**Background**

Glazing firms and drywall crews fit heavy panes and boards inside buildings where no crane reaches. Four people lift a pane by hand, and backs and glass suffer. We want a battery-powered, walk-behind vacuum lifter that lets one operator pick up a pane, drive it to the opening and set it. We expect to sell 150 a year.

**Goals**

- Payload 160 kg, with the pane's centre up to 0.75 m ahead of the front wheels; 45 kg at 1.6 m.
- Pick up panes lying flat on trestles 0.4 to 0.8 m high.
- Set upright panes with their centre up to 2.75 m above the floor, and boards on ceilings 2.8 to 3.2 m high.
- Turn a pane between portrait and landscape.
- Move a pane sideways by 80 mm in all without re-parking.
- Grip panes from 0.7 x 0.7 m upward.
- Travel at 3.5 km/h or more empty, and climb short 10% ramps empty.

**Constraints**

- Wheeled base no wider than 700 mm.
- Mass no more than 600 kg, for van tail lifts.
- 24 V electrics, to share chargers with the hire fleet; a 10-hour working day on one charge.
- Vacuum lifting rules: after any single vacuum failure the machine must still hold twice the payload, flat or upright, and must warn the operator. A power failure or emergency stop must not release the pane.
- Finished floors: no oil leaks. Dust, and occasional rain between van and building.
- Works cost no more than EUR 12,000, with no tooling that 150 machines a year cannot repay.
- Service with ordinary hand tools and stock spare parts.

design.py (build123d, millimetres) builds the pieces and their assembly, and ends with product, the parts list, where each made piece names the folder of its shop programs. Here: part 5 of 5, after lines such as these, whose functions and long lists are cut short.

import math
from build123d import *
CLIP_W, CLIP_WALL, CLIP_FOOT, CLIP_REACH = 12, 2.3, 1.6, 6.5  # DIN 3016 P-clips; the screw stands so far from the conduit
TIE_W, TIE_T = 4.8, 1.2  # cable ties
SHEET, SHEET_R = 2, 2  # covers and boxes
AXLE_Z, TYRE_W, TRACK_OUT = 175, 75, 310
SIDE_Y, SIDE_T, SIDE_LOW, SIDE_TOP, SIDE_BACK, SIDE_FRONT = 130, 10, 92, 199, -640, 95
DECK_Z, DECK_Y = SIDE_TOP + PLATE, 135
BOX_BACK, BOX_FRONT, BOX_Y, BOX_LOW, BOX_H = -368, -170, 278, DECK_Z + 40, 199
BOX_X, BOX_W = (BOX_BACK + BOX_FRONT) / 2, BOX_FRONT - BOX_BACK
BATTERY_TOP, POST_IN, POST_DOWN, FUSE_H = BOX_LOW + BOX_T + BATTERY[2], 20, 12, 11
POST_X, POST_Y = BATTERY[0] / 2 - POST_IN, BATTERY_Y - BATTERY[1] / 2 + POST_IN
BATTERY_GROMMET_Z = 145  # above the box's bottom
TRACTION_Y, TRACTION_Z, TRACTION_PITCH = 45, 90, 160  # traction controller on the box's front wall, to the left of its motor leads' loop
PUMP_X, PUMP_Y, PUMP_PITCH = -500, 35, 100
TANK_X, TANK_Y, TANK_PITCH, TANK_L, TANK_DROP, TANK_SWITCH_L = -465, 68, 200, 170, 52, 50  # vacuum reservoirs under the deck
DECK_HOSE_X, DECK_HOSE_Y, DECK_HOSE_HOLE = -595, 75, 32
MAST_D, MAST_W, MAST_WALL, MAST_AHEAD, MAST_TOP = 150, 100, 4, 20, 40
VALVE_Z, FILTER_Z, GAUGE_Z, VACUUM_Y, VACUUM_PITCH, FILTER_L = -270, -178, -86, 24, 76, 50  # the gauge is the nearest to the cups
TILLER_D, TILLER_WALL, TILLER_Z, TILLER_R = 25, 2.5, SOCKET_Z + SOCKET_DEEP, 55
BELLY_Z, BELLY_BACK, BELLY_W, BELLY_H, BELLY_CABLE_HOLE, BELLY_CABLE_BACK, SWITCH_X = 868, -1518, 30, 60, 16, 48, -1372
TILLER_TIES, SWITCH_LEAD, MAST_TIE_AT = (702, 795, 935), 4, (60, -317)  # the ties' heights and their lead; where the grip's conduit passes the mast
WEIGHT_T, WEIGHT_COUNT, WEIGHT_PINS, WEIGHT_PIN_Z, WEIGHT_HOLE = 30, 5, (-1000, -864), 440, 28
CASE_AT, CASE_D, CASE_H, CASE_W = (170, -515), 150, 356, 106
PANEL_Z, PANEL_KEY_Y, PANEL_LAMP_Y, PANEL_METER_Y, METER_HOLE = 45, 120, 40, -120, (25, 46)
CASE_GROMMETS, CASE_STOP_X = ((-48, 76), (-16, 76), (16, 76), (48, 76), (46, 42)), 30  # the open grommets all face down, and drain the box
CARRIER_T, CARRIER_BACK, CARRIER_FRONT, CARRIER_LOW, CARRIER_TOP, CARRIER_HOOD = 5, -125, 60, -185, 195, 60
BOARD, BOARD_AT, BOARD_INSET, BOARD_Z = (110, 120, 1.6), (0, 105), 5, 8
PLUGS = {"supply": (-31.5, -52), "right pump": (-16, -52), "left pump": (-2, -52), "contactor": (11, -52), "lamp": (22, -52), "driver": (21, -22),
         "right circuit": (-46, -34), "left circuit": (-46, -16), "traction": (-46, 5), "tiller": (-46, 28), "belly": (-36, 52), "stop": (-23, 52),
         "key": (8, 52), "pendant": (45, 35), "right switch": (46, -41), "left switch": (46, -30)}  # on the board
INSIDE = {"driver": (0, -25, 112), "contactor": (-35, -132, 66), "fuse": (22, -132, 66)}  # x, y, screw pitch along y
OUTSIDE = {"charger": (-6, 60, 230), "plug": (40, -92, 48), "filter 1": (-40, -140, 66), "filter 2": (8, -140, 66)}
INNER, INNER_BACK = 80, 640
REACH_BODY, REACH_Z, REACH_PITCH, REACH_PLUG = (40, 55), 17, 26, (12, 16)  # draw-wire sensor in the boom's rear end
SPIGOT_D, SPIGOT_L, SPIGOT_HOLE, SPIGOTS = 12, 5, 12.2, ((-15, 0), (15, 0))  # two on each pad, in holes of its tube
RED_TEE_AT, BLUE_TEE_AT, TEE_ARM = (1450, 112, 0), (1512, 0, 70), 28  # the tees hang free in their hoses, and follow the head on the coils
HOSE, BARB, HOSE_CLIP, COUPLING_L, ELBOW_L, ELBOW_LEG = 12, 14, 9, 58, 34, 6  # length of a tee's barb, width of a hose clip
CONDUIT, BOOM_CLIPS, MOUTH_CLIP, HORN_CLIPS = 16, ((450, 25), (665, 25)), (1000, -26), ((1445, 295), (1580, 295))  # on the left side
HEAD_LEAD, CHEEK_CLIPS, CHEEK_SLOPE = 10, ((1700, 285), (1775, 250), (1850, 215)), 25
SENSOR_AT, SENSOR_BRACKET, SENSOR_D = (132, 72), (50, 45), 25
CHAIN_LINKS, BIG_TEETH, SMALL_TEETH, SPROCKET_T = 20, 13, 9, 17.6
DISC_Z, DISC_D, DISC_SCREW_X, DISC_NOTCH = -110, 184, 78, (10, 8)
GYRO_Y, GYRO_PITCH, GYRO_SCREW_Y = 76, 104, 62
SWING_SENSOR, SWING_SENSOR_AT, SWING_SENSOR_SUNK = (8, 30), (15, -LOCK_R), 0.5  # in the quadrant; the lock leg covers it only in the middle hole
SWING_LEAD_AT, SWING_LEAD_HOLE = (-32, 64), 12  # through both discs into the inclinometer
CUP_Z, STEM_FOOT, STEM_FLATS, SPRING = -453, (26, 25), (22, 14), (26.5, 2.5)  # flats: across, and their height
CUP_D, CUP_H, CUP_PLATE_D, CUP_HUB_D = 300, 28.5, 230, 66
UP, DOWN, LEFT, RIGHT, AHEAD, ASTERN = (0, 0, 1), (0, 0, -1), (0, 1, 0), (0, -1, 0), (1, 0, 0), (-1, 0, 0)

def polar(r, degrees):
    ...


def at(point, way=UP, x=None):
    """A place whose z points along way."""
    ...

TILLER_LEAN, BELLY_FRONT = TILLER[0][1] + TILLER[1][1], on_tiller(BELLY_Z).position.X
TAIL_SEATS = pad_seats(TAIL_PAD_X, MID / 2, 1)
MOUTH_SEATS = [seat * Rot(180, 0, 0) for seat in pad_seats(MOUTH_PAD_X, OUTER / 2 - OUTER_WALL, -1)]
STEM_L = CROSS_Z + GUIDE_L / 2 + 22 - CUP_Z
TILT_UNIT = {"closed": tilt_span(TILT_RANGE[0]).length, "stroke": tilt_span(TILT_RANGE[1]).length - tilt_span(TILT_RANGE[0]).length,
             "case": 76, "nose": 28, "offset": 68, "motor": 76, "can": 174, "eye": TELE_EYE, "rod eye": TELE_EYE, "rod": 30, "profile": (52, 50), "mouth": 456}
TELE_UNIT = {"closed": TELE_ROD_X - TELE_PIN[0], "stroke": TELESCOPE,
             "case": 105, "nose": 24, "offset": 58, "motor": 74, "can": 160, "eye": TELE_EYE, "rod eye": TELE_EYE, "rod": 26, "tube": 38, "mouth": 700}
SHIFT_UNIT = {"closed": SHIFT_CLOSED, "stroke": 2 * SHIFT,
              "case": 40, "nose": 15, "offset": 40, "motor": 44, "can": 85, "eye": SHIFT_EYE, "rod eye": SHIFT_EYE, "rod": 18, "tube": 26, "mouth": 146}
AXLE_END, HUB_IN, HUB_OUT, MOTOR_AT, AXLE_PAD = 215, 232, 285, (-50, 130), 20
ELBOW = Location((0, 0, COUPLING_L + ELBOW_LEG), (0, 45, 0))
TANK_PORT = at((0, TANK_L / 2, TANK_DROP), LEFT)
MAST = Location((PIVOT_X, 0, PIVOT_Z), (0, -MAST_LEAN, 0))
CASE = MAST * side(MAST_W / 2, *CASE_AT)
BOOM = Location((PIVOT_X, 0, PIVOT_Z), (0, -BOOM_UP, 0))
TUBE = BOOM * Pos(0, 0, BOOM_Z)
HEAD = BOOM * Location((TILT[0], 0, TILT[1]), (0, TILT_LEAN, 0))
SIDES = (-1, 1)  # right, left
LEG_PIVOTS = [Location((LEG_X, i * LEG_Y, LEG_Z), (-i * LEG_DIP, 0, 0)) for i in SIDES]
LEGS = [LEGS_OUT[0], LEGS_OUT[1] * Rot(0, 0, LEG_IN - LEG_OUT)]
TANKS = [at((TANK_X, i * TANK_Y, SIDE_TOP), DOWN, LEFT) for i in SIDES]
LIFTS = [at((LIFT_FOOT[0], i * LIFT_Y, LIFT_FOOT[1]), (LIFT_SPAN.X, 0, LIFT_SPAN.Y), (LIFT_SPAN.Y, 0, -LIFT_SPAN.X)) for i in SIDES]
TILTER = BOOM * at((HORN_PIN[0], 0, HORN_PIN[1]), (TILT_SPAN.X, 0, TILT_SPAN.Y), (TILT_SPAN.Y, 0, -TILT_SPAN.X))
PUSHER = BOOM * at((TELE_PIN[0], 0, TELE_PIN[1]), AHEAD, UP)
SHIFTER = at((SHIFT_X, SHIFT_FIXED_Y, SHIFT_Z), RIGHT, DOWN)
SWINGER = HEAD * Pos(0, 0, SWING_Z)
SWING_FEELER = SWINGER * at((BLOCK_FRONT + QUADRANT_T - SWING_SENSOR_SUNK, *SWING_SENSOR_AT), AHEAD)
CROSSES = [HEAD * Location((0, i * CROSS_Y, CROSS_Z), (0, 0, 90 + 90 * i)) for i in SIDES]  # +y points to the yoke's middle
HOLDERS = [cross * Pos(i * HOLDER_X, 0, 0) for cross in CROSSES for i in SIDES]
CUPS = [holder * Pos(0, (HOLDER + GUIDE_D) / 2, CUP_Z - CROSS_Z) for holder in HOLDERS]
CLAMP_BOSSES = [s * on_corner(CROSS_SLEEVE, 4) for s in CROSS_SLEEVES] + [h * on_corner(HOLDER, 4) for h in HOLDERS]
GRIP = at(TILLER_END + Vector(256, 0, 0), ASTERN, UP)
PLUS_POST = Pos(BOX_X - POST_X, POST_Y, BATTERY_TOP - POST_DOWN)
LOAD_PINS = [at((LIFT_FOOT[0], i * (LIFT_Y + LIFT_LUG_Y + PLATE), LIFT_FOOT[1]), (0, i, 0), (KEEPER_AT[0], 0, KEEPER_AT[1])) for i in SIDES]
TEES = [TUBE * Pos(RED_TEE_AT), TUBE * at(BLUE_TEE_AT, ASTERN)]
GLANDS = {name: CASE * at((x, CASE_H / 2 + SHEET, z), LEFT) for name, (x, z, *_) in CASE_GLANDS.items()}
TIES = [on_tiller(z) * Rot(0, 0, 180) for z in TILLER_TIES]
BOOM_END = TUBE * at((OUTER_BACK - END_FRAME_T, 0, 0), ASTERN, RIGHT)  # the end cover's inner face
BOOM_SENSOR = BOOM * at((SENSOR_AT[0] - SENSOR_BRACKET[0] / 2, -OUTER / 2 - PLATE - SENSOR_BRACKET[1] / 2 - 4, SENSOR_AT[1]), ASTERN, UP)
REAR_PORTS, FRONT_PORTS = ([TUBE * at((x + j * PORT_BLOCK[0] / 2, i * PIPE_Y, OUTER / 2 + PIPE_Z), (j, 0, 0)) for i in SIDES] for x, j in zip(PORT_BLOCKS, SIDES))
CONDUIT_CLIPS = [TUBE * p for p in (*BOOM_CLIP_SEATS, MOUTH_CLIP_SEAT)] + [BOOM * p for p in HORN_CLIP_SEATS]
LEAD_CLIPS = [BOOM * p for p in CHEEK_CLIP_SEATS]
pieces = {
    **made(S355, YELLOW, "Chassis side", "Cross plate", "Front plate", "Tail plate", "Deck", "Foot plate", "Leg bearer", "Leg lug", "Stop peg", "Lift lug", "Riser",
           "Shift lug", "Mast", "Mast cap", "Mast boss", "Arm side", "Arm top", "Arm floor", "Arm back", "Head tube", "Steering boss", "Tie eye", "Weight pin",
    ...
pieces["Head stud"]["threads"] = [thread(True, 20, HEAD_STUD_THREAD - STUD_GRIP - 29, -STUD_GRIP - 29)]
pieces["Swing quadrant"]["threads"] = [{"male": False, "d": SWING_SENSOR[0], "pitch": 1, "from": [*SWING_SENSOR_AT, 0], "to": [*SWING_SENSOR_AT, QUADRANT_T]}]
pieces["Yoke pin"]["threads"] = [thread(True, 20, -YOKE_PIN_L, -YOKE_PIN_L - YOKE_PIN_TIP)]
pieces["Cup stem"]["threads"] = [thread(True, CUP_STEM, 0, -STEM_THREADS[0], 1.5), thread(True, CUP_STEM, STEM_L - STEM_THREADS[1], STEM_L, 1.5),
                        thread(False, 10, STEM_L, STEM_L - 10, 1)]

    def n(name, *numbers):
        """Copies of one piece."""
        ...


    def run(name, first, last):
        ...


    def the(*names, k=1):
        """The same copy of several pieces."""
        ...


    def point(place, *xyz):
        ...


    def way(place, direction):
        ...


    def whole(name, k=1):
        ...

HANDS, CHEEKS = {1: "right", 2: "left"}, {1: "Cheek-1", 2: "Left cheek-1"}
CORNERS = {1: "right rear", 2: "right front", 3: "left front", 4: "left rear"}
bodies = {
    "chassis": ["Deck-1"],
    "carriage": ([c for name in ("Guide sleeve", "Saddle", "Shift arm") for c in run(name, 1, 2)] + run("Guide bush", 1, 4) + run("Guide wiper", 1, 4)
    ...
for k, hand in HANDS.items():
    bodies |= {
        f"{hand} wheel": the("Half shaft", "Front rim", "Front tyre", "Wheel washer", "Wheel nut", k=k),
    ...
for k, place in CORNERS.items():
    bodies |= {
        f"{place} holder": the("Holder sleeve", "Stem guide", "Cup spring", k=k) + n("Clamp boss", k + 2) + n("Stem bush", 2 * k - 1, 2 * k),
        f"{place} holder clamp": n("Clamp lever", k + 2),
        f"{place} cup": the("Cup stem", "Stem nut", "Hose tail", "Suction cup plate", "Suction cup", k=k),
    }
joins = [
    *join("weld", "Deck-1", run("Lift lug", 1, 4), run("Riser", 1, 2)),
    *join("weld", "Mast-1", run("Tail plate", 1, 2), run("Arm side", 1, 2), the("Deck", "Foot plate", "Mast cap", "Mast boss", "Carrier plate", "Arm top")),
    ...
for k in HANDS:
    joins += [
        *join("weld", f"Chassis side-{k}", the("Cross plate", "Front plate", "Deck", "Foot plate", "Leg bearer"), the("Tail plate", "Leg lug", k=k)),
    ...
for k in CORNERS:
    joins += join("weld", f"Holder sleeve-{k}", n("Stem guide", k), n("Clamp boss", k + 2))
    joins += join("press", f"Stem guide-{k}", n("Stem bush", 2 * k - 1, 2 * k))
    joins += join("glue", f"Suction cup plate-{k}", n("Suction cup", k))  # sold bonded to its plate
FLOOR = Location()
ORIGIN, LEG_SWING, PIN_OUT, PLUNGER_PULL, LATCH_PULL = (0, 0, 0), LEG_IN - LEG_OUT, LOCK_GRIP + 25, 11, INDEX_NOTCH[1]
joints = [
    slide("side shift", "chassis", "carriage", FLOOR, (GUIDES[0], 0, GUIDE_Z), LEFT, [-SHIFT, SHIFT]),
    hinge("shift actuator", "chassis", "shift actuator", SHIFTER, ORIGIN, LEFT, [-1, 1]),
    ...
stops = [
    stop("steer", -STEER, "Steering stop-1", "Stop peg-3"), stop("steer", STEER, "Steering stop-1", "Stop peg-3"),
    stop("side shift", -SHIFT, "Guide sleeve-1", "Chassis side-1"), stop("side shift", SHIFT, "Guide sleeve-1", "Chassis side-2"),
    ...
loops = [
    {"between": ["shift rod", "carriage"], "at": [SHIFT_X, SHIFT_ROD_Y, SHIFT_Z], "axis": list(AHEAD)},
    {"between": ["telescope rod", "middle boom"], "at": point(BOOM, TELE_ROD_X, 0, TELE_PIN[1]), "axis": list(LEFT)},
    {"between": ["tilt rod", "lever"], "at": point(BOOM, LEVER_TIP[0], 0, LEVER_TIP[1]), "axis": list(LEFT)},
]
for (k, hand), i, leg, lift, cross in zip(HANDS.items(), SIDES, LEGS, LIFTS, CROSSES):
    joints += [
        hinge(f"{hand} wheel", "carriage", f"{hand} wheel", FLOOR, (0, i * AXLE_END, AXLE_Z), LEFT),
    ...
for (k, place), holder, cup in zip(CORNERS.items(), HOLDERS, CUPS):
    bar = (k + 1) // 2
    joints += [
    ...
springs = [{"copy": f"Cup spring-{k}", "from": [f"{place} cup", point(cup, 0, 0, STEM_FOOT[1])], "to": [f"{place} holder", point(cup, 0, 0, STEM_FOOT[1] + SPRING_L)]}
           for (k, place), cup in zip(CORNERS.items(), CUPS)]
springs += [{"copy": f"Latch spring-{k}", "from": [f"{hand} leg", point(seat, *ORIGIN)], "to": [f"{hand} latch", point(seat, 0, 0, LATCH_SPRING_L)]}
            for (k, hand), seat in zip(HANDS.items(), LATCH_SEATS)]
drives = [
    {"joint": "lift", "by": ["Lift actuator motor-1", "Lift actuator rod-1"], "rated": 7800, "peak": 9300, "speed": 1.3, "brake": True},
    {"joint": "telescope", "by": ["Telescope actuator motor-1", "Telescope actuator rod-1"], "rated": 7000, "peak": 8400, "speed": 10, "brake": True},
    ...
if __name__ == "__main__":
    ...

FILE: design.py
    # ---- Electrics and vacuum
    # 24 V, 80 A: two 12 V 60 Ah batteries in series, 100 A fuse on the plus terminal, isolator, main fuse, main contactor; 16 mm2 leads.
    #   The actuator driver's minus terminal is the common return. The charger feeds in there and at the isolator.
    # 24 V motion rail, 70 A, behind the contactor: traction controller (drive motor 36 A, 82 A peak, on 16 mm2 leads; spring brake 1 A) and actuator driver
    #   (lift 2 x 10 A, telescope 10 A, tilt 10 A, side shift 3 A; Hall encoders and end switches share each actuator's lead).
    # 24 V control rail, 15 A fuse, ahead of the contactor, so that the vacuum is held in a stop. On the control board it parts into three fused branches:
    #   5 A for each pump (2 A), and 2 A for the controller, the driver's logic and sensors (0.3 A), the release valves (2 x 0.2 A) and the contactor's coil (0.4 A).
    #   Key switch, both stop buttons (box, pendant) and the driver's limit relay lie in series with the coil; when it drops out, the drives stop and the brake closes.
    #   A watchdog on the board drops the coil, sounds the buzzer and ends fast travel within 0.2 s if the controller's program stands still.
    #   The valves are fed through the pendant's release selector and switched by the controller, so no one fault lets the glass go;
    #   they keep the reservoirs shut until the selector is turned back.
    # Each pump follows the switch on its own reservoir, but only while the key is on or a gauge finds a pane on the cups: parked empty, both stay off.
    # The gauges read the cup lines, beyond valve and filter. Lamp and buzzer are on unless both gauges and the controller hold them off;
    #   they stay live with the key off while a pane hangs, and a 9 V cell behind the key's second contact feeds them if the 24 V fails.
    # Twist grip, direction switch and belly button pass through the board to the traction controller. The belly button's closing contact drives the machine
    #   away from the operator; its opening contact carries the reverse command, so a broken wire ends reversing too.
    #   It runs 4 km/h ahead and 2 km/h astern, and creeps at 1 km/h unless the board finds it unloaded with the telescope in.
    # An actuator runs only while the controller asks for it and the second pole of a pendant button holds the driver's enable input up.
    # Load guard: both load pins, boom sensor, reach sensor and inclinometer come in through the driver. They give the load and its reach from the front axle.
    #   The pane counts as flat only while the inclinometer says so and the swing sensor finds the swing in its middle hole. An open line reads as overloaded, or upright.
    #   At the chart's limit (see "tools") the buzzer sounds and only drawing in is let through. Lowering above level lengthens the reach, and is blocked from
    #   95% of the chart on, so that the boom can still be raised again; from 3 degrees below level down it shortens the reach, and stays free.
    #   Over the cups' rating but inside the chart, the pane may be drawn in and set down, and no more.
    #   At 110% of the chart, or if a sensor fails, the limit relay opens; only the third pole of the drawing-in button bridges it.
    # Leads of the sensors on the boom, the valve coils and the direction switch run on in the next unit's conduit
    def via(body, place, *points):
        return [[body, point(place, *xyz)] for xyz in points]

    def end(body, place, xyz, direction):
        return [[body, point(place, *xyz), way(place, direction)]]

    def cable(d, finish, *stretches):
        return {"d": d, "finish": finish, "through": [p for stretch in stretches for p in stretch]}

    def coil(place, radius, pitch, turns):
        return [(place * Pos(*polar(radius, 60 * k), pitch * k / 6)).position for k in range(round(6 * turns) + 1)]

    def floor_grommet(k, dx, dz):
        """Down through a grommet of the control box's floor."""
        return via("chassis", CASE, *[(CASE_GROMMETS[k][0] + dx, y - CASE_H / 2, CASE_GROMMETS[k][1] + dz) for y in (10, -1, -14)])

    def top_gland(name):
        return via("chassis", GLANDS[name], *[(0, 0, z) for z in (-14, 0, 16, 32)])

    def clipped(body, clip, d, sense=1):
        return via(body, clip, *[(0, i * sense * CLIP_W, d / 2 + CLIP_WALL) for i in SIDES])

    def tied(k, sense=1):
        return via("tiller", TIES[k], *[((TILLER_D + SWITCH_LEAD) / 2, 0, i * sense * TIE_W) for i in SIDES])

    def unit_top(name, height, dx, dy, direction=UP):
        return end("chassis", CASE, (INSIDE[name][0] + dx, INSIDE[name][1] + dy, SHEET + height), direction)

    def board_plug(name, direction=UP):
        return end("chassis", CASE, (BOARD_AT[0] + PLUGS[name][0], BOARD_AT[1] + PLUGS[name][1], SHEET + BOARD_Z + BOARD[2]), direction)

    def inside(*points):
        return via("chassis", CASE, *points)

    def frame(*points):
        return via("chassis", FLOOR, *points)

    def to_cup(k):
        return end(f"{CORNERS[k]} cup", CUPS[k - 1], (0, 0, STEM_L + 28), DOWN)

    def from_tee(k, outlet):
        return end("inner boom", TEES[k], Vector(outlet) * (TEE_ARM - BARB), outlet) + via("inner boom", TEES[k], Vector(outlet) * (TEE_ARM + 2))

    def to_tee(k, inlet):
        return via("inner boom", TEES[k], Vector(inlet) * (TEE_ARM + 2)) + end("inner boom", TEES[k], Vector(inlet) * (TEE_ARM - BARB), -Vector(inlet))

    def to_traction(k, y):
        """Between the pumps, where the leads lie one over the other, and side by side under the battery box."""
        return (frame((-590 + 9 * k, -2, 310), (-560 + 6 * k, 0, 240 + 9 * k), (PUMP_X - 14, 0, 224 + 9 * k), (PUMP_X + 14, 0, 224 + 9 * k), (-390, y, 226), (-290, y, 226),
                      (-190, y, 226), (-154, y, 250)) + end("chassis", FLOOR, (BOX_FRONT + 18, y, BOX_LOW + TRACTION_Z - 45), UP))

    BLACK, RED_HOSE, BLUE_HOSE = "black rubber", "#b5132f plastic", "#123f86 plastic"
    POST_Z, OUTLET_Z = BATTERY_TOP - POST_DOWN - 2, BOX_LOW + BATTERY_GROMMET_Z
    BLUE_COIL = coil(at((1030, 126, 16), AHEAD, RIGHT), 42, 34, 6.5)
    cables = [
        # vacuum: each circuit feeds a diagonal pair of cups. The coils take up the telescope, and the cups' hoses the tilt, the swing and half a turn of the yoke each way
        cable(10, RED_HOSE, end("boom", FRONT_PORTS[0], (0, 0, COUPLING_L), UP), via("boom", TUBE, (895, -52, 68), (918, -80, 28), (922, -92, -25)),
              via("boom", TUBE, *coil(at((985, -112, -50), DOWN, ASTERN), 45, 40, 5.5)[1:]),
              via("middle boom", TUBE, *coil(at((1045, -190, -262), UP, LEFT), 42, 48, 3.2)[2:], (1000, -175, -70), (1058, -104, 8)),
              via("inner boom", TUBE, (1121, -52, 46), (1186, 0, 50), (1260, 44, 47), (1350, 94, 16)), to_tee(0, ASTERN)),
        cable(10, BLUE_HOSE, end("boom", FRONT_PORTS[1], (0, 0, COUPLING_L), UP), via("boom", TUBE, (925, 33, 76), (985, 46, 68), (1018, 72, 50)),
              via("boom", TUBE, *BLUE_COIL[:20]), via("inner boom", TUBE, *BLUE_COIL[20:], (1275, 135, 42), (1345, 62, 50), (1420, 16, 64)), to_tee(1, UP)),
        cable(HOSE, RED_HOSE, from_tee(0, UP), via("inner boom", HEAD, (-525, 96, 36), (-505, 30, 62), (-400, -75, 54), (-215, -240, 12), (-92, -390, -40)),
              via("right rear holder", HEAD, (-56, -540, -84), (-118, -625, -116), (-232, -612, -160), (-318, -540, -205)), to_cup(1)),
        cable(HOSE, BLUE_HOSE, from_tee(1, ASTERN), via("inner boom", HEAD, (-425, -120, 30), (-300, -290, 12), (-165, -450, 8), (20, -650, -24)),
              via("right front holder", HEAD, (178, -735, -56), (285, -680, -125), (335, -560, -190)), to_cup(2)),
        cable(HOSE, RED_HOSE, from_tee(0, AHEAD), via("inner boom", HEAD, (-440, 150, -62), (-425, 260, -118), (-335, 490, -190)),
              via("left front holder", HEAD, (-105, 690, -240), (130, 700, -196), (295, 575, -180)), to_cup(3)),
        cable(HOSE, BLUE_HOSE, from_tee(1, AHEAD), via("inner boom", HEAD, (-478, 85, 75), (-510, 165, 215), (-545, 335, 340), (-545, 540, 300)),
              via("left rear holder", HEAD, (-480, 635, 120), (-388, 568, -80)), to_cup(4)),
        # batteries
        cable(8, BLACK, end("chassis", FLOOR, (BOX_X + POST_X, -POST_Y, POST_Z), LEFT), end("chassis", FLOOR, (BOX_X + POST_X, POST_Y, POST_Z), LEFT)),
        cable(8, "red rubber", end("chassis", PLUS_POST, (-4, -10, FUSE_H / 2), (-1, -2, -1)),
              frame((BOX_BACK + 14, 7, OUTLET_Z + 9), (BOX_BACK, 4.5, OUTLET_Z), (BOX_BACK - 16, 8, OUTLET_Z), (-430, 35, 440), (-490, 45, 520)),
              end("chassis", CASE, (OUTSIDE["plug"][0] + 18, OUTSIDE["plug"][1], -CARRIER_T - 22), ASTERN)),
        cable(8, "red rubber", end("chassis", CASE, (OUTSIDE["plug"][0], OUTSIDE["plug"][1] - 17, -CARRIER_T - 16), RIGHT),
              inside((38, -170, -18), (26, -220, -4), (2, -238, 45), (-10, -218, 74)),
              floor_grommet(1, 4.5, 0)[::-1], inside((2, -145, 66)), unit_top("fuse", 26, 0, -15, DOWN)),
        cable(8, "red rubber", unit_top("fuse", 26, 0, 15), inside((16, -117, 66), (-6, -117, 82)), unit_top("contactor", 55, 10, 15, DOWN)),
        cable(8, "red rubber", unit_top("contactor", 55, -12, 15), inside((-46, -98, 84), (-44, -72, 66)), unit_top("driver", 26, -42, -38, DOWN)),
        cable(8, BLACK, end("chassis", FLOOR, (BOX_X - POST_X, -POST_Y, POST_Z), (-1, 2, 0)),
              frame((BOX_BACK + 14, -7, OUTLET_Z + 9), (BOX_BACK, -4.5, OUTLET_Z), (BOX_BACK - 16, -5, OUTLET_Z),
                    (-440, -12, 425), (-530, -22, 432), (-590, -26, 415), (-625, -26, 428)),
              floor_grommet(1, -4.5, 0)[::-1], inside((-22, -120, 90), (-24, -78, 72)), unit_top("driver", 26, -26, -38, DOWN)),
        cable(6, BLACK, end("chassis", CASE, (30, OUTSIDE["charger"][1] - 108, -CARRIER_T - 16), RIGHT),
              end("chassis", CASE, (OUTSIDE["plug"][0], OUTSIDE["plug"][1] + 17, -CARRIER_T - 16), RIGHT)),
        cable(4, BLACK, end("chassis", CASE, (-16, OUTSIDE["charger"][1] - 108, -CARRIER_T - 12), RIGHT),
              inside((-16, -120, -12), (-16, -185, -13), (-16, -210, 10), (-16, -214, 52)),
              floor_grommet(1, 0, -6.5)[::-1], inside((-18, -125, 76), (-30, -66, 64)), unit_top("driver", 26, -26, -26, DOWN)),
        # inside the control box
        cable(4, BLACK, unit_top("driver", 26, -28, 38), inside((-29, 34, 58)),
              end("chassis", CASE, (BOARD_AT[0] + PLUGS["supply"][0] + 3, BOARD_AT[1] + PLUGS["supply"][1], SHEET + BOARD_Z + BOARD[2]), DOWN)),
        cable(5, "red rubber", unit_top("fuse", 26, 8, 0), inside((34, -116, 70), (20, -40, 94), (-22, 30, 70)), board_plug("supply", DOWN)),
        cable(5, "grey rubber", board_plug("driver"), inside((22, 70, 52), (2, 32, 58)), unit_top("driver", 26, 0, 38, DOWN)),
        cable(4, "grey rubber", board_plug("contactor"), inside((8, 40, 66), (-34, -40, 96), (-36, -125, 88)), unit_top("contactor", 55, 0, -12, DOWN)),
        cable(4, "grey rubber", board_plug("stop"), inside((-24, 150, 40), (-4, 126, 58)), end("chassis", CASE, (CASE_STOP_X, CASE_H / 2 + SHEET - 45, PANEL_Z + 15), (1, 1, 0))),
        *[cable(4, "grey rubber", board_plug(name), inside((18, y + dy, 38)), end("chassis", CASE, (CASE_D / 2 - 40, y, PANEL_Z), AHEAD))
          for name, y, dy in (("key", PANEL_KEY_Y, 12), ("lamp", PANEL_LAMP_Y, 6))],
        cable(4, "grey rubber", unit_top("driver", 26, 42, -38), inside((42, -80, 48), (42, -106, 48)), end("chassis", CASE, (CASE_D / 2 - 20, PANEL_METER_Y, PANEL_Z), AHEAD)),
        # to the traction controller: plus, minus and commands; from there to the motor and its brake
        cable(8, "red rubber", unit_top("contactor", 55, -12, -2), inside((-36, -132, 86), (-4, -136, 90)), floor_grommet(2, -4.3, 1),
              frame((-606, -20, 400)), to_traction(0, -15)),
        cable(8, BLACK, unit_top("driver", 26, -16, -38), inside((-8, -84, 66), (14, -124, 86)), floor_grommet(2, 4.3, 1), frame((-596, -20, 400)), to_traction(1, 0)),
        cable(6, "grey rubber", board_plug("traction"), inside((-34, 96, 62), (10, 20, 88), (56, -60, 66), (38, -140, 46)), floor_grommet(4, -4, 0), frame((-578, 2, 400)),
              to_traction(2, 15)),
        # these three lie in a flat U, which rolls with the side shift and keeps a radius of 45 or more
        *[cable(d, finish, end("chassis", FLOOR, (BOX_FRONT + 18, TRACTION_Y + 11 - TRACTION_PITCH / 2, z), RIGHT),
                frame((-146, loop + 32, z + 4), (x / 2 - 76, loop, z / 2 + 192)), via("carriage", FLOOR, (x - 6, loop + 32, 384), (x, y - 45, 383)),
                end("carriage", FLOOR, (x, y, AXLE_Z + MOTOR_AT[1] + top), (0, 2, -1)))
          for d, finish, z, x, loop, y, top in ((8, "red rubber", 362, -46, -104, 20, 63), (8, BLACK, 348, -32, -116, 20, 60), (4, BLACK, 374, -58, -92, 95, 49))],
        cable(6, BLACK, unit_top("driver", 26, 10, -38), inside((20, -84, 56), (46, -146, 38)), floor_grommet(4, 4, 0),
              frame((-568, 2, 400), (-562, 0, 310), (-540, 0, 268), (PUMP_X - 14, 0, 252), (PUMP_X + 14, 0, 251), (-390, 32, 228), (-215, 50, 226), (-158, 66, 228),
                    (-120, 104, 228), (-40, 110, 226)),
              end("shift actuator", SHIFTER, (-SHIFT_UNIT["offset"], -SHIFT_UNIT["motor"] / 2, 31), LEFT)),
        # tiller
        cable(10, "light grey plastic", board_plug("tiller"), inside((-47, 130, 44)), top_gland("Tiller"), via("chassis", MAST, (114, -42, -272), (88, -58, -284)),
              via("chassis", MAST, *[(MAST_TIE_AT[0] + i * 3, -MAST_W / 2 - 5, MAST_TIE_AT[1] + i * 6) for i in (1, -1)]), frame((-893, -60, 739), (-960, -36, 708)),
              via("tiller", FLOOR, (-1012, 22, 702), (-1105, 24, 681), (-1160, 0, 690), (-1178, -25, 752), (-1174, -35, 875), (-1180, -28, 940), (-1235, -8, 956)),
              end("tiller", GRIP, (-34, 0, 6), UP)),
        cable(SWITCH_LEAD, BLACK, board_plug("belly"), inside((-30, 140, 56), (-22, 40, 94), (12, -110, 74)), floor_grommet(2, 0, -6.5),
              via("chassis", MAST, (168, -34, -728), (120, -54, -722), (78, -55, -680), (45, -55, -590)), frame((-861, -66, 534), (-930, -70, 552), (-960, -50, 600)),
              via("tiller", FLOOR, (-1005, -34, 628), (-1026, -14, 664)), tied(0), via("tiller", FLOOR, (-1070, 0, 734)), tied(1), via("tiller", FLOOR, (-1115, 2, 812)),
              via("tiller", FLOOR, *[(BELLY_FRONT - BELLY_CABLE_BACK, 2.2, BELLY_Z - BELLY_H / 2 + z) for z in (-8, 6)],
                  (-1190, 6, BELLY_Z - 10), (-1280, 8, BELLY_Z - 10), (SWITCH_X, 9.5, BELLY_Z - 8)),
              end("tiller", FLOOR, (BELLY_BACK + 26, 0, BELLY_Z), ASTERN)),
        cable(SWITCH_LEAD, BLACK, end("tiller", FLOOR, (SWITCH_X, 0, BELLY_Z + BELLY_H / 2 - 25), DOWN),
              via("tiller", FLOOR, (SWITCH_X + 30, -4, BELLY_Z - 12), (-1190, -6, BELLY_Z - 10)),
              via("tiller", FLOOR, *[(BELLY_FRONT - BELLY_CABLE_BACK, -2.2, BELLY_Z - BELLY_H / 2 + z) for z in (6, -8)], (-1132, -16, 818), (-1124, -22, 850), (-1126, -18, 904)),
              tied(2), via("tiller", FLOOR, (-1155, 0, 964), (-1220, 0, 970)), end("tiller", GRIP, (-20, 0, 0), UP)),
        # up the mast: telescope motor, the boom's sensors, and the pendant on its spiral lead
        cable(13, BLACK, unit_top("driver", 26, -42, 38), inside((-58, 46, 56), (-62, 110, 40)), top_gland("Telescope"),
              via("chassis", MAST, (142, -18, -232), (219, -107, -220), (237, -141, -160)), via("boom", MAST, (216, -110, -91)),
              end("boom", PUSHER * Pos(-TELE_UNIT["offset"], 0), (*polar(TELE_UNIT["motor"] / 2, 135), 38), (1, -1, 0))),  # one wide bow, with a radius of 50 or more over the whole lift
        cable(10, BLACK, end("boom", BOOM_SENSOR, (0, -SENSOR_D / 2, -SENSOR_BRACKET[0] / 2), RIGHT),
              via("boom", BOOM, (128, -134, 52), (120, -122, 0), (145, -98, -36), (200, -78, -32)), end("boom", PUSHER, (-70, TELE_UNIT["motor"] / 2, 45), RIGHT)),
        cable(5, BLACK, end("boom", BOOM_END, (0, REACH_Z, REACH_PLUG[1]), UP), via("boom", TUBE, (-108, 30, 2), (-75, 66, -25), (50, 68, -45), (130, 68, -95), (200, 66, -150)),
              end("boom", PUSHER, (-70, -TELE_UNIT["motor"] / 2, 45), LEFT)),
        cable(0.8, "stainless steel", end("boom", BOOM_END, (0, REACH_Z, -REACH_BODY[1] - 6), DOWN), end("inner boom", TUBE, (INNER_BACK - 4, 0, REACH_Z), AHEAD)),  # draw wire
        cable(7, BLACK, board_plug("pendant"), inside((44, 148, 22)), top_gland("Pendant"),
              via("chassis", MAST, (195, 70, -280), (130, 122, -310), (62, 132, -400), (36, 132, -490)),
              via("chassis", MAST, *coil(at((8, 84, -500), UP, ASTERN), 21, 7.5, 21)), end("chassis", MAST, (MAST_AHEAD, MAST_W / 2 + 18, -300), UP)),
        # along the left of the boom to the tilt motor, with one loop for the telescope and one for the extension, and on to the inclinometer
        cable(CONDUIT, BLACK, unit_top("driver", 26, -15, 38), inside((-14, 52, 68), (-9, 120, 38)), top_gland("Tilt"),
              via("chassis", MAST, (150, 50, -230), (105, 100, -135)), via("boom", BOOM, (70, 110, -30), (105, 105, 85), (220, 82, 158), (340, 67, 176)),
              clipped("boom", CONDUIT_CLIPS[0], CONDUIT, -1), clipped("boom", CONDUIT_CLIPS[1], CONDUIT, -1),
              via("boom", TUBE, (770, 100, 10), (820, 200, -70), (805, 275, -190)), via("middle boom", TUBE, (845, 262, -278), (925, 178, -255), (988, 85, -140)),
              clipped("middle boom", CONDUIT_CLIPS[2], CONDUIT), via("middle boom", TUBE, (1045, 62, 30)),
              via("inner boom", TUBE, (1150, 60, -18), (1281, 62, -53), (1420, 64, -40), (1590, 66, 20), (1655, 64, 95)),
              clipped("inner boom", CONDUIT_CLIPS[4], CONDUIT, -1), clipped("inner boom", CONDUIT_CLIPS[3], CONDUIT, -1), via("inner boom", BOOM, (1320, 74, 305), (1215, 96, 355)),
              end("tilt actuator", TILTER, (-TILT_UNIT["offset"], TILT_UNIT["motor"] / 2, 50), RIGHT)),
        cable(HEAD_LEAD, BLACK, end("tilt actuator", TILTER, (-42, TILT_UNIT["motor"] / 2, 66), LEFT), via("inner boom", BOOM, (1250, 66, 352), (1420, 56, 330), (1620, 56, 322)),
              *[clipped("inner boom", clip, HEAD_LEAD, -1) for clip in LEAD_CLIPS], via("inner boom", BOOM, (1900, 90, 172), (1870, 130, 105)),
              via("head", HEAD, (-100, 108, -58)), end("head", HEAD, (-44, GYRO_Y, DISC_Z + 30), AHEAD)),
        cable(3, BLACK, end("head", SWING_FEELER, (0, 0, -SWING_SENSOR[1]), DOWN), via("head", SWINGER, (-5, 17, -62), (-26, 34, -52), (-32, 56, -20), (*SWING_LEAD_AT, 10)),
              end("head", HEAD, (*SWING_LEAD_AT, DISC_Z), UP)),  # swing sensor
    ]
    for (k, hand), i, lift in zip(HANDS.items(), SIDES, LIFTS):
        x, y = OUTSIDE[f"filter {k}"][:2]
        back, bowl_z = MAST_AHEAD - MAST_D / 2, -CARRIER_T - 23
        cables += [
            cable(7, BLACK, unit_top("driver", 26, 20 + 8 * k, -20), inside((26 + 8 * k, -75, 72), (40 + 3 * k, -135, 80)), floor_grommet(3, 0, -5 * i),
                  frame((-572, i * 18 - 22, 432), (-585, i * 75, 385)), via(f"{hand} lift actuator", lift, (-150, 0, 100)),
                  end(f"{hand} lift actuator", lift, (-108, 0, 55), AHEAD)),
            cable(4, BLACK, board_plug(f"{hand} pump"), inside((8 * k + 2, 44, 48), (8 * k + 10, 0, 84), (40 + 4 * i, -100, 94)), floor_grommet(3, 6 * i, 0),
                  frame((-560 + 6 * i, -24, 450)), end("chassis", FLOOR, (PUMP_X - 20, i * PUMP_Y, DECK_Z + 205), DOWN)),
            # pump, filter and check valve, reservoir, release valve, line filter, gauge, boom
            cable(8, BLACK, end("chassis", FLOOR, (PUMP_X - 43, i * PUMP_Y, DECK_Z + 180), ASTERN), frame((-580, i * PUMP_Y + 12, 385)), inside((x + 5, y - 90, bowl_z + 12)),
                  end("chassis", CASE, (x, y - 25, bowl_z), LEFT)),
            cable(8, BLACK, end("chassis", CASE, (x, y + 25, bowl_z), LEFT), inside((x, y + 52, bowl_z - 24), (x - 15, y + 22, bowl_z - 50), (x - 42, y - 60, bowl_z - 42)),
                  frame((-626 - 10 * i, 47 + 42 * i, 320), (DECK_HOSE_X - 12, i * DECK_HOSE_Y - 6 * i, 255), (DECK_HOSE_X - 6, i * DECK_HOSE_Y, DECK_Z),
                        (DECK_HOSE_X, i * DECK_HOSE_Y, 165)),
                  end("chassis", FLOOR, (TANK_X - TANK_PITCH / 2 + 15, i * TANK_Y, SIDE_TOP - 62), AHEAD)),
            cable(HOSE, BLACK, end("chassis", FLOOR, (TANK_X - TANK_PITCH / 2 + 15, i * TANK_Y, SIDE_TOP - 42), ASTERN),
                  frame((DECK_HOSE_X + 12, i * DECK_HOSE_Y, 175), (DECK_HOSE_X + 6, i * DECK_HOSE_Y, DECK_Z)),
                  via("chassis", MAST, (115, i * 70, -885), (80, i * 64, -780), (60, i * 64, -660), (35, i * 64, -560), (-30, i * 62, -500), (back - 20, i * 42, -440),
                      (back - 19, i * VACUUM_Y, -360)),
                  end("chassis", MAST, (back - 17, i * VACUUM_Y, VALVE_Z - 31), UP)),
            *[cable(10, BLACK, end("chassis", MAST, (back - 17, i * VACUUM_Y, low), UP), end("chassis", MAST, (back - 17, i * VACUUM_Y, high), UP))
              for low, high in ((VALVE_Z + 31, FILTER_Z - FILTER_L / 2), (FILTER_Z + FILTER_L / 2, GAUGE_Z - 22))],
            cable(10, BLACK, end("chassis", MAST, (back - 17, i * VACUUM_Y, GAUGE_Z + 22), UP), via("chassis", MAST, (back - 32 + 5 * k, i * VACUUM_Y + 12, GAUGE_Z + 62)),
                  via("boom", BOOM, (-132 + 18 * k, 92 + 22 * k, 40), (-140 + 10 * k, 110 + 24 * k, 130), (-112 + 14 * k, 44 + 38 * k, 205)),
                  end("boom", REAR_PORTS[k - 1] * ELBOW, (0, 0, ELBOW_L), DOWN)),
            cable(4, BLACK, unit_top("driver", 26, -48, -14 + 4 * i), inside((-44 + 4 * i, -70, 94), (-58 + 4 * i, -125, 92)), floor_grommet(0, 6.5 * i, 0),
                  frame((-655 + 6 * i, 22 * i - 24, 380), (-652, 62 * i - 10, 310), (-662, i * 115, 240), (-625, i * 165, 214), (-470, i * 186, 224), (-428, i * 182, 236)),
                  end("chassis", LOAD_PINS[k - 1], (0, 0, 25), DOWN)),
            # the reservoir's switch
            cable(4, BLACK, board_plug(f"{hand} switch"), inside((36, 56 + 8 * k, 36), (24, 40 + 6 * k, 62 + 6 * k), (46, -40, 74 + 3 * i), (44, -115, 64 + 4 * i)), floor_grommet(4, 0, 6 * i),
                  frame((-584, 4 + 8 * i, 400), (-600, i * 40, 310)), frame(*[(DECK_HOSE_X - 2, i * (DECK_HOSE_Y - 9.5), z) for z in (DECK_Z + 14, SIDE_TOP - 6)]),
                  frame((-585, i * 44, 174), (-545, i * 14, 178), (-400, i * 12, 178), (-330, i * 18, 166), (-300, i * 44, 152)),
                  end("chassis", TANKS[k - 1] * TANK_PORT, (0, 0, TANK_SWITCH_L), DOWN)),
            # valve coil, and on to the gauge's contact
            cable(5, BLACK, board_plug(f"{hand} circuit"), inside((-46, 36, 72 + 8 * k), (-54, -100, 70 + 7 * k)), floor_grommet(0, 0, -4 * i),
                  via("chassis", MAST, (116, i * 30, -740), (95, i * 58, -742), (45, i * 55, -738), (18, i * 55, -680), (10, i * 55, -570), (-35, i * 54, -522),
                      (back - 8, i * 48, -440), (back - 12, i * 46, -320)),
                  end("chassis", MAST, (back - 12, i * (VACUUM_Y + 15), VALVE_Z - 12), (0, -i, 1))),
            cable(4, BLACK, end("chassis", MAST, (back - 12, i * (VACUUM_Y + 15), VALVE_Z + 12), (0, i, 2)), via("chassis", MAST, (back - 12, i * 46, FILTER_Z)),
                  end("chassis", MAST, (back - 12, i * (VACUUM_Y + 15), GAUGE_Z - 12), (0, -i, 2))),
        ]

    # ---- Order of assembly
    def put(direction, travel, *copies):
        return [{"put": [c for some in copies for c in some], "from": list(direction), "travel": travel}]

    def begin(*copies):
        return [{"put": list(copies)}]

    def both(travel, name, right=1, left=None, place=FLOOR, i=1):
        """A right and a left copy, each from its own side (from the middle if i is -1)."""
        return put(way(place, (0, -i, 0)), travel, n(name, right)) + put(way(place, (0, i, 0)), travel, n(name, left or right + 1))

    def group(name, steps, direction, travel):
        return [{"group": name, "steps": steps}] + put(direction, travel, [f"@{name}"])

    def pin_ends(first, washer="Pin washer", first_washer=None):
        return both(15, washer, first_washer or first) + both(30, "Pin screw", first)

    MAST_UP, MAST_REAR, BOOM_OUT, BOOM_TOP, BOOM_LOW = way(MAST, UP), way(MAST, ASTERN), way(BOOM, AHEAD), way(BOOM, UP), way(BOOM, DOWN)
    MAST_DOWN, MAST_FRONT, BOOM_REAR = way(MAST, DOWN), way(MAST, AHEAD), way(BOOM, ASTERN)

    mast = (begin("Mast-1") + put(RIGHT, 110, ["Mast boss-1"]) + put(MAST_UP, 10, ["Mast cap-1"]) + both(15, "Arm side")
            + both(20, "Weight pin") + both(20, "Weight pin", 3)
            + group("head tube", begin("Arm floor-1") + put(UP, 30, ["Head tube-1"]) + put(DOWN, 10, ["Stop peg-3"]) + put(UP, 15, ["Steering boss-1"])
                    + put(UP, 25, ["Arm top-1"]), ASTERN, 240)
            + put(ASTERN, 15, ["Arm back-1"]) + put(UP, 10, ["Tie eye-1"]) + put(LEFT, 10, ["Carrier plate-1"]))
    chassis = (begin("Leg bearer-1") + put(UP, 10, run("Chassis side", 1, 2)) + put(UP, 115, ["Cross plate-1"]) + put(AHEAD, 10, ["Front plate-1"])
               + put(DOWN, 10, ["Foot plate-1"])
               + [step for k, i, pivot in zip(HANDS, SIDES, LEG_PIVOTS) for step in put(way(pivot, UP), 10, n("Stop peg", k)) + put(way(pivot, (0, i, 0)), 60, n("Leg lug", k))]
               + put(UP, 20, run("Shift lug", 1, 2))
               + group("mast", mast, UP, 115) + put(ASTERN, 130, run("Tail plate", 1, 2))
               + [{"put": ["Deck-1"], "path": [[120, 0, 0], [0, 0, 20]]}] + put(UP, 10, run("Lift lug", 1, 4), run("Riser", 1, 2))
               + group("battery box", begin("Battery box-1") + put(AHEAD, 10, ["Battery box front-1"]) + put(ASTERN, 10, ["Battery box back-1"]), UP, 10))

    carriage = (begin("Saddle-1") + put(LEFT, 30, run("Guide sleeve", 1, 2)) + put(LEFT, 30, ["Saddle-2"]) + put(UP, 10, run("Shift arm", 1, 2))
                + both(40, "Guide bush") + both(40, "Guide bush", 3) + both(10, "Guide wiper") + both(10, "Guide wiper", 3)
                + put(UP, 50, ["Transaxle-1"], run("Half shaft", 1, 2)) + put(DOWN, 80, run("Axle screw", 1, 4)))
    axle = (group("carriage", carriage, UP, 130) + put(RIGHT, 265, run("Guide bar", 1, 2)) + pin_ends(1) + pin_ends(3)
            + put(UP, 40, whole("Shift")) + put(AHEAD, 55, run("Shift eye pin", 1, 2)) + put(ASTERN, 5, n("Circlip", 1, 3)) + put(AHEAD, 5, n("Circlip", 2, 4)))
    legs = []
    for (k, hand), i, leg in zip(HANDS.items(), SIDES, LEGS):
        axle += put((0, i, 0), 85, the("Front rim", "Front tyre", k=k)) + put((0, i, 0), 30, n("Wheel washer", k)) + put((0, i, 0), 30, n("Wheel nut", k))
        along, top = way(leg, AHEAD), way(leg, UP)
        legs += (group(f"{hand} leg", begin(f"Leg-{k}") + put(along, 10, n("Leg end", k)) + put(top, 10, n("Latch ear", 2 * k - 1, 2 * k))
                       + put(along, 10, n("Leg roller", k)) + put(along, 75, n("Roller screw", k)), along if i < 0 else ASTERN, 120)
                 + put(way(leg, DOWN), 10, n("Leg washer", 2 * k - 1)) + put(way(leg, DOWN), 115, n("Leg bolt", k))
                 + put(top, 40, n("Leg washer", 2 * k)) + put(top, 40, n("Leg nut", k))
                 + put(top, 10, n("Seat screw", k)) + put(top, 10, n("Latch spring", k))
                 + group(f"{hand} latch", begin(f"Leg latch-{k}") + put(top, 10, n("Latch pedal", k)), top, 35)
                 + put(way(leg, RIGHT), 45, n("Latch bolt", k)) + put(way(leg, LEFT), 16, n("Latch nut", k)))

    fork = (begin("Fork crown-1") + put(DOWN, 10, run("Fork blade", 1, 2)) + put(UP, 10, ["Steering stem-1"]) + put(UP, 285, ["Steering stop-1"])
            + put(DOWN, 140, ["Rear wheel-1"]) + both(10, "Large washer") + put(RIGHT, 155, ["Rear axle bolt-1"]) + put(LEFT, 55, ["Large nut-1"])
            + put(UP, 270, the("Thrust race", "Thrust washer")))
    tiller = (begin("Tiller-1") + put(DOWN, 20, ["Tiller socket-1"]) + put(ASTERN, 10, ["Belly arm-1"]) + put(ASTERN, 10, ["Belly plate-1"])
              + put(ASTERN, 35, ["Belly stop button-1"])
              + put(DOWN, 10, ["Tiller grommet-1"]) + put(UP, 30, ["Direction switch-1"]) + put(ASTERN, 265, ["Twist grip-1"]) + put(UP, 22, ["Grip screw-1"]))
    steering = (put(UP, 30, ["Large bush-1"]) + put(DOWN, 45, ["Steering bush-1"]) + group("fork", fork, DOWN, 280)
                + group("tiller", tiller, UP, 45) + put(RIGHT, 55, ["Tiller bolt-1"]) + put(LEFT, 20, ["Tiller nut-1"])
                + [{"put": run("Tiller tie", 1, 3) + ["Mast tie-1"], "in_place": "tied"}])

    def clips(name, first, last, first_screw):
        return put(LEFT, 10, run(name, first, last)) + put(LEFT, 10, run("Clip screw", first_screw, first_screw + last - first))

    middle = (begin("Middle boom-1") + put(RIGHT, 10, ["Mouth doubler-1"]) + put(LEFT, 10, ["Left doubler-1"]) + put(BOOM_LOW, 10, run("Telescope lug", 1, 2))
              + put(BOOM_REAR, 15, ["Rod anchor-1"]) + clips("Conduit clip", 3, 3, 3)
              + [step for k, seat in enumerate(TAIL_SEATS, 1) for copy in (n("Pad shim", k + 5), n("Tail pad", k)) for step in put(way(TUBE * seat, UP), 10, copy)])
    boom = (begin("Outer boom-1") + put(BOOM_TOP, 120, ["Boom collar-1"]) + put(BOOM_LOW, 10, ["Collar strap-1"]) + put(BOOM_REAR, 10, ["End frame-1"])
            + [step for k, i in zip(HANDS, SIDES) for step in group(f"pivot plate {k}", begin(f"Pivot plate-{k}") + put((0, -i, 0), 10, n("Telescope boss", k))
                                                                    + put((0, i, 0), 10, n("Outrigger", k)) + put((0, i, 0), 10, n("Outrigger gusset", k)), (0, i, 0), 10)]
            + put(RIGHT, 10, ["Sensor bracket-1"]) + both(10, "Lift boss") + put(BOOM_TOP, 10, ["Lifting eye-1"]) + put(BOOM_LOW, 10, ["Clamp base-1"])
            + [step for k in HANDS for step in group(f"vacuum pipe {k}", begin(f"Vacuum pipe-{k}") + put(BOOM_REAR, 20, n("Port block", k))
                                    + put(BOOM_OUT, 20, n("Port block", k + 2)), BOOM_TOP, 10)]
            + put(BOOM_REAR, 15, n("Angle coupling", 1, 2)) + put(BOOM_OUT, 15, n("Quick coupling", 1, 2))
            + put(BOOM_OUT, 145, ["Boom sensor-1"]) + put(BOOM_OUT, 15, ["Sensor nut-1"]) + clips("Conduit clip", 1, 2, 1)
            + [{"put": n(name, k), "path": [way(TUBE * seat, (0, 0, SPIGOT_L + 0.2)), way(BOOM, (60, 0, 0))]}
               for k, seat in enumerate(MOUTH_SEATS, 1) for name in ("Pad shim", "Mouth pad")]
            + group("middle boom", middle, BOOM_OUT, 965))
    telescope = (put(BOOM_LOW, 10, ["Pipe clamp-1"]) + put(BOOM_LOW, 110, whole("Telescope")) + put(BOOM_LOW, 25, ["Pipe clamp-2"]) + put(BOOM_LOW, 65, run("Clamp screw", 1, 2))
                 + both(10, "Eye washer") + put(RIGHT, 155, the("Telescope bolt", "Telescope eye pin")) + put(LEFT, 25, ["Eye nut-3"]) + both(5, "Circlip", 6, 5))
    lifting = both(25, "Bush") + group("boom", boom + telescope, BOOM_TOP, 200) + put(RIGHT, 375, ["Boom pin-1"]) + pin_ends(5)
    for k, i, lift in zip(HANDS, SIDES, LIFTS):
        lifting += (put(way(lift, ASTERN), 55, whole("Lift", k)) + put((0, i, 0), 70, n("Load pin", k)) + put((0, i, 0), 15, n("Keeper screw", k))
                    + [{"put": n("Eye nut", k), "path": [[0, -25 * i, 0], [0, 0, 300], [200, 0, 0]]}] + put((0, i, 0), 70, n("Lift eye screw", k)))

    lever = (begin("Head hub-1") + put(RIGHT, 50, ["Large sprocket-1"])
             + [step for k, i in zip(HANDS, SIDES) for step in group(f"lever {k}", begin(f"Tilt lever-{k}") + put((0, -i, 0), 10, n("Lever boss", k)), (0, i, 0), 25)]
             + both(25, "Bush", 3))
    bracket = (begin("Head hub-2") + put(RIGHT, 50, ["Small sprocket-1"]) + both(20, "Tilt ear")
               + group("head disc", begin("Head disc-1") + put(UP, 95, ["Head stud-1"]) + put(UP, 10, run("Tilt web", 1, 2)), DOWN, 45) + both(25, "Bush", 5))
    chain = group("lever", lever, UP, 10) + group("tilt bracket", bracket, DOWN, 10) + [{"put": ["Chain-1"], "in_place": "threaded"}]  # its link is pressed shut on the bench
    inner = (begin("Inner boom-1") + put(BOOM_REAR, 15, ["Inner tail-1"])
             + [step for k, i in zip(HANDS, SIDES) for step in group(f"cheek {k}", begin(CHEEKS[k]) + put((0, -i, 0), 10, n("Horn boss", k))
                                     + put((0, i, 0), 10, n("Jack block", k)), (0, i, 0), 10)]
             + put(BOOM_REAR, 15, ["Wire screw-1"]) + group("stop rod", begin("Stop rod-1") + put(BOOM_OUT, 25, ["Rod nut-3"]), BOOM_OUT, 2120)
             + put(BOOM_REAR, 40, ["Rod nut-2"]) + clips("Conduit clip", 4, 5, 4) + clips("Lead clip", 1, 3, 6)
             + group("chain drive", chain, BOOM_OUT, 320) + put(RIGHT, 120, the("Lever pin", "Tilt pin")) + pin_ends(7) + pin_ends(9, "Tilt cap", 1)
             + put(BOOM_REAR, 10, run("Jack nut", 1, 2)) + put(BOOM_REAR, 65, run("Jack screw", 1, 2))
             + put(way(TILTER, ASTERN), 80, whole("Tilt")) + both(10, "Eye washer", 3) + put(RIGHT, 125, the("Horn bolt", "Tilt eye pin"))
             + put(LEFT, 25, ["Eye nut-4"]) + both(5, "Circlip", 8, 7)
             + put(LEFT, 60, ["Inclinometer-1"]) + put(UP, 15, n("Unit screw", 29, 30)))
    swivel = (group("swing block", begin("Flange disc-1") + put(DOWN, 10, ["Swing block-1"]) + put(AHEAD, 10, ["Swing quadrant-1"]), DOWN, 90)
              + put(DOWN, 35, ["Large washer-3"]) + put(DOWN, 30, ["Large nut-2"]) + put(DOWN, 25, run("Disc screw", 1, 2))
              + put(ASTERN, 15, ["Swing sensor-1"]) + put(ASTERN, 22, ["Swing sensor nut-1"])
              + group("swivel", begin("Index disc-1") + put(UP, 115, ["Yoke pin-1"]) + put(UP, 10, the("Swing leg", "Lock leg")), DOWN, 110)
              + [step for k, i in zip(HANDS, SIDES) for step in put((i, 0, 0), 30, n("Swing sleeve", k)) + put((i, 0, 0), 65, n("Swing screw", k))]
              + put(AHEAD, 25, the("Plunger body", "Plunger pin")))

    def holder(k):
        corner_way = way(CLAMP_BOSSES[k + 1], UP)
        return (begin(f"Holder sleeve-{k}") + put(way(HOLDERS[k - 1], LEFT), 10, n("Stem guide", k)) + put(corner_way, 10, n("Clamp boss", k + 2))
                + put(DOWN, 30, n("Stem bush", 2 * k - 1)) + put(UP, 30, n("Stem bush", 2 * k)) + put(corner_way, 25, n("Clamp lever", k + 2))
                + group(f"cup {k}", begin(f"Cup stem-{k}") + put(DOWN, 15, the("Suction cup plate", "Suction cup", k=k)) + put(UP, 145, n("Cup spring", k)), DOWN, 100)
                + put(UP, 25, n("Stem nut", k)) + put(UP, 12, n("Hose tail", k)))

    def crossbar(k):
        corner_way = way(CLAMP_BOSSES[k - 1], UP)
        steps = begin(f"Crossbar-{k}") + put(UP, 10, n("Crossbar sleeve", k)) + put(corner_way, 10, n("Clamp boss", k)) + put(corner_way, 25, n("Clamp lever", k))
        for j, i in zip((2 * k - 1, 2 * k), SIDES):
            out = way(CROSSES[k - 1], (i, 0, 0))
            steps += group(f"holder {j}", holder(j), out, 120) + put(UP, 15, n("Rivet nut", j + 4)) + put(UP, 20, n("Stop screw", j + 4)) + put(out, 12, n("Crossbar plug", j))
        return steps

    yoke = (begin("Main bar-1") + put(UP, 65, ["Yoke hub-1"]) + put(UP, 30, ["Yoke bush-1"]) + put(DOWN, 30, ["Yoke bush-2"]) + put(UP, 15, n("Rivet nut", 1, 3, 9, 10))
            + put(UP, 10, the("Yoke latch", "Yoke latch bolt")) + put(UP, 20, run("Yoke latch screw", 1, 2), n("Stop screw", 1, 3))
            + group("right crossbar", crossbar(1), RIGHT, 130) + group("left crossbar", crossbar(2), LEFT, 130) + put(UP, 15, n("Rivet nut", 2, 4))
            + put(UP, 20, n("Stop screw", 2, 4)) + both(12, "Main bar plug"))
    head = (group("inner boom", inner + swivel, BOOM_OUT, 1100) + put(RIGHT, PIN_OUT, ["Lock pin-1"]) + put(BOOM_REAR, 20, ["Rod nut-1"])
            + group("end cover", begin("End cover-1") + put(BOOM_OUT, 20, ["Reach sensor-1"]) + put(BOOM_REAR, 15, run("Cover screw", 1, 2)), BOOM_REAR, 65)
            + put(BOOM_REAR, 15, run("Cover screw", 3, 4))
            + group("yoke", yoke, DOWN, 115) + put(DOWN, 35, ["Yoke washer-1"]) + put(DOWN, 30, ["Large nut-3"]) + put(BOOM_TOP, 20, run("Hose tee", 1, 2)))

    control_box = (begin("Control box-1") + put(MAST_UP, 10, ["Control box top-1"]) + put(MAST_DOWN, 10, ["Control box floor-1"]) + put(RIGHT, 10, ["Lid strip-1"])
                   + put(RIGHT, 10, ["Lid strip-2"]) + put(MAST_DOWN, 10, run("Grommet", 2, 6)) + put(MAST_UP, 12, [f"{name} gland-1" for name in GLANDS])
                   + [{"put": nuts, "path": [way(MAST, (0, 0, -20)), way(MAST, (inward, 0, 0)), [0, -CASE_W, 0]]}
                      for nuts, inward in ((run("Gland nut", 1, 2), 10), (["Gland nut-3", "Large gland nut-1"], -10))])
    controls = (group("control box", control_box, RIGHT, 110)
                + put(RIGHT, 110, the("Actuator driver", "Main contactor", "Main fuse")) + put(RIGHT, 110, run("Unit screw", 17, 22))
                + put(RIGHT, 110, run("Board spacer", 1, 4)) + put(RIGHT, 110, ["Control board-1"]) + put(RIGHT, 110, run("Board screw", 1, 4))
                + put(MAST_UP, 50, ["Emergency stop button-1"]) + put(MAST_DOWN, 48, ["Ring nut-1"])
                + put(MAST_FRONT, 45, the("Key switch", "Warning lamp", "Charge meter")) + put(MAST_REAR, 42, n("Ring nut", 2, 3))
                + put(RIGHT, 10, ["Lid gasket-1"]) + put(RIGHT, 10, ["Control lid-1"]) + put(RIGHT, 15, run("Unit screw", 23, 28))
                + put(LEFT, 70, the("Charger", "Battery isolator"), run("Vacuum filter", 1, 2)) + put(LEFT, 15, run("Unit screw", 9, 16)) + put(LEFT, 10, ["Pendant-1"]))
    vacuum = (put(UP, 15, run("Deck grommet", 1, 2)) + put(DOWN, 115, run("Vacuum reservoir", 1, 2)) + put(DOWN, 15, run("Foot screw", 7, 10))
              + [{"put": n("Vacuum switch", k), "path": [[10, 0, 0], [0, -i * TANK_Y, 0], [-25, 0, 0], [0, 0, -80]]} for k, i in zip(HANDS, SIDES)]
              + put(UP, 10, run("Vacuum pump", 1, 2)) + put(UP, 15, run("Foot screw", 3, 6))
              + put(MAST_REAR, 10, run("Release valve", 1, 2), run("Line filter", 1, 2), run("Vacuum gauge", 1, 2))
              + put(MAST_REAR, 15, run("Unit screw", 1, 8), run("Filter screw", 1, 4)))
    batteries = (put(UP, 205, run("Battery", 1, 2)) + put(UP, 15, ["Battery fuse-1"]) + put(UP, 25, ["Terminal screw-1"]) + put(UP, 10, ["Battery rod-1"])
                 + put(UP, 25, ["Battery clamp-1"]) + put(UP, 20, ["Battery nut-1"])
                 + put(UP, 25, ["Battery lid-1"]) + put(ASTERN, 15, ["Thumb screw-1"]) + put(AHEAD, 15, ["Thumb screw-2"]))
    fittings = (put(DOWN, 5, ["Clinch nut-1"]) + put(AHEAD, 10, ["Clinch nut-2"]) + put(ASTERN, 10, run("Clinch nut", 3, 5)) + put(ASTERN, 10, ["Grommet-1"])
                + put(AHEAD, 10, ["Traction controller-1"]) + put(AHEAD, 15, run("Foot screw", 1, 2)))
    cover = ([{"group": "drive cover", "steps": begin("Drive cover-1") + both(10, "Cover side")}, {"put": ["@drive cover"], "path": [[4, 0, 0], [0, 0, 330]]}]
             + put(AHEAD, 15, n("Thumb screw", 3, 4)))
    weights = ([step for k in range(1, WEIGHT_COUNT + 1) for step in both(175, "Counterweight", k, k + WEIGHT_COUNT)] + both(25, "Set collar") + both(25, "Set collar", 3)
               + put(UP, 12, run("Collar screw", 1, 4)))
    order = chassis + fittings + vacuum + controls + axle + legs + steering + cover + batteries + lifting + weights + head

    product = {
        "name": "Mobile vacuum glazing robot",
        "yearly": 150,
        "pieces": pieces,
        "bodies": bodies,
        "joins": joins,
        "joints": joints,
        "stops": stops,
        "loops": loops,
        "couples": [{"follows": "tilt", "drive": "tilt lever", "between": ["Small sprocket-1", "Large sprocket-1"], "belt": "Chain-1"}],
        "springs": springs,
        "rolls": {"along": list(AHEAD), "wheels": [["right wheel", "Front tyre-1"], ["left wheel", "Front tyre-2"], ["rear wheel", "Rear wheel-1"]]},
        "drives": drives,
        # by reach ahead of the tyres: 280 kg at 0.25 m, 245 at 0.5, 190 at 0.75, 135 at 1 m and 55 at 1.8 m, at most four fifths of what tips it.
        # An upright pane hangs by friction, and the load guard then allows 170 kg at most. Flat or upright, one circuit alone holds twice what the guard allows.
        "tools": [{"on": "Main bar-1", "at": point(HEAD, 0, 0, CUP_Z - CUP_H), "payload_kg": 160}],  # one figure for that chart
        "cables": cables,
        "order": order,
        "show": [
            {"move": {"lift": -20, "steer": 25}, "seconds": 1},
            {"move": {"lift": 0, "tilt lever": -90 * SMALL_TEETH / BIG_TEETH, "steer": 0}, "seconds": 1.5},
            {"move": {"roll": 400, "lift": 30, "tilt lever": -60 * SMALL_TEETH / BIG_TEETH, "yoke latch": LATCH_PULL}, "seconds": 1.5},
            {"move": {"yoke turn": 90, "side shift": 40}, "seconds": 1},
            {"move": {"telescope": 400, "yoke latch": 0}, "seconds": 1.5},
        ],
        "spec": {
            "grams": 490000,
            "volts": 24,
            "run_hours": 10,
            "flows": [*[{"of": "air", "bar": 0.6, "in": point(front, 0, 0, COUPLING_L - 2), "out": point(rear * ELBOW, 0, 0, ELBOW_L - 2), "bore": 6}
                        for front, rear in zip(FRONT_PORTS, REAR_PORTS)],
                      {"of": "air", "bar": 0.6, "in": point(CUPS[0], 0, 0, -16), "out": point(CUPS[0], 0, 0, STEM_L + 26), "bore": 4}],  # 0.6 bar below the air around
        },
    }
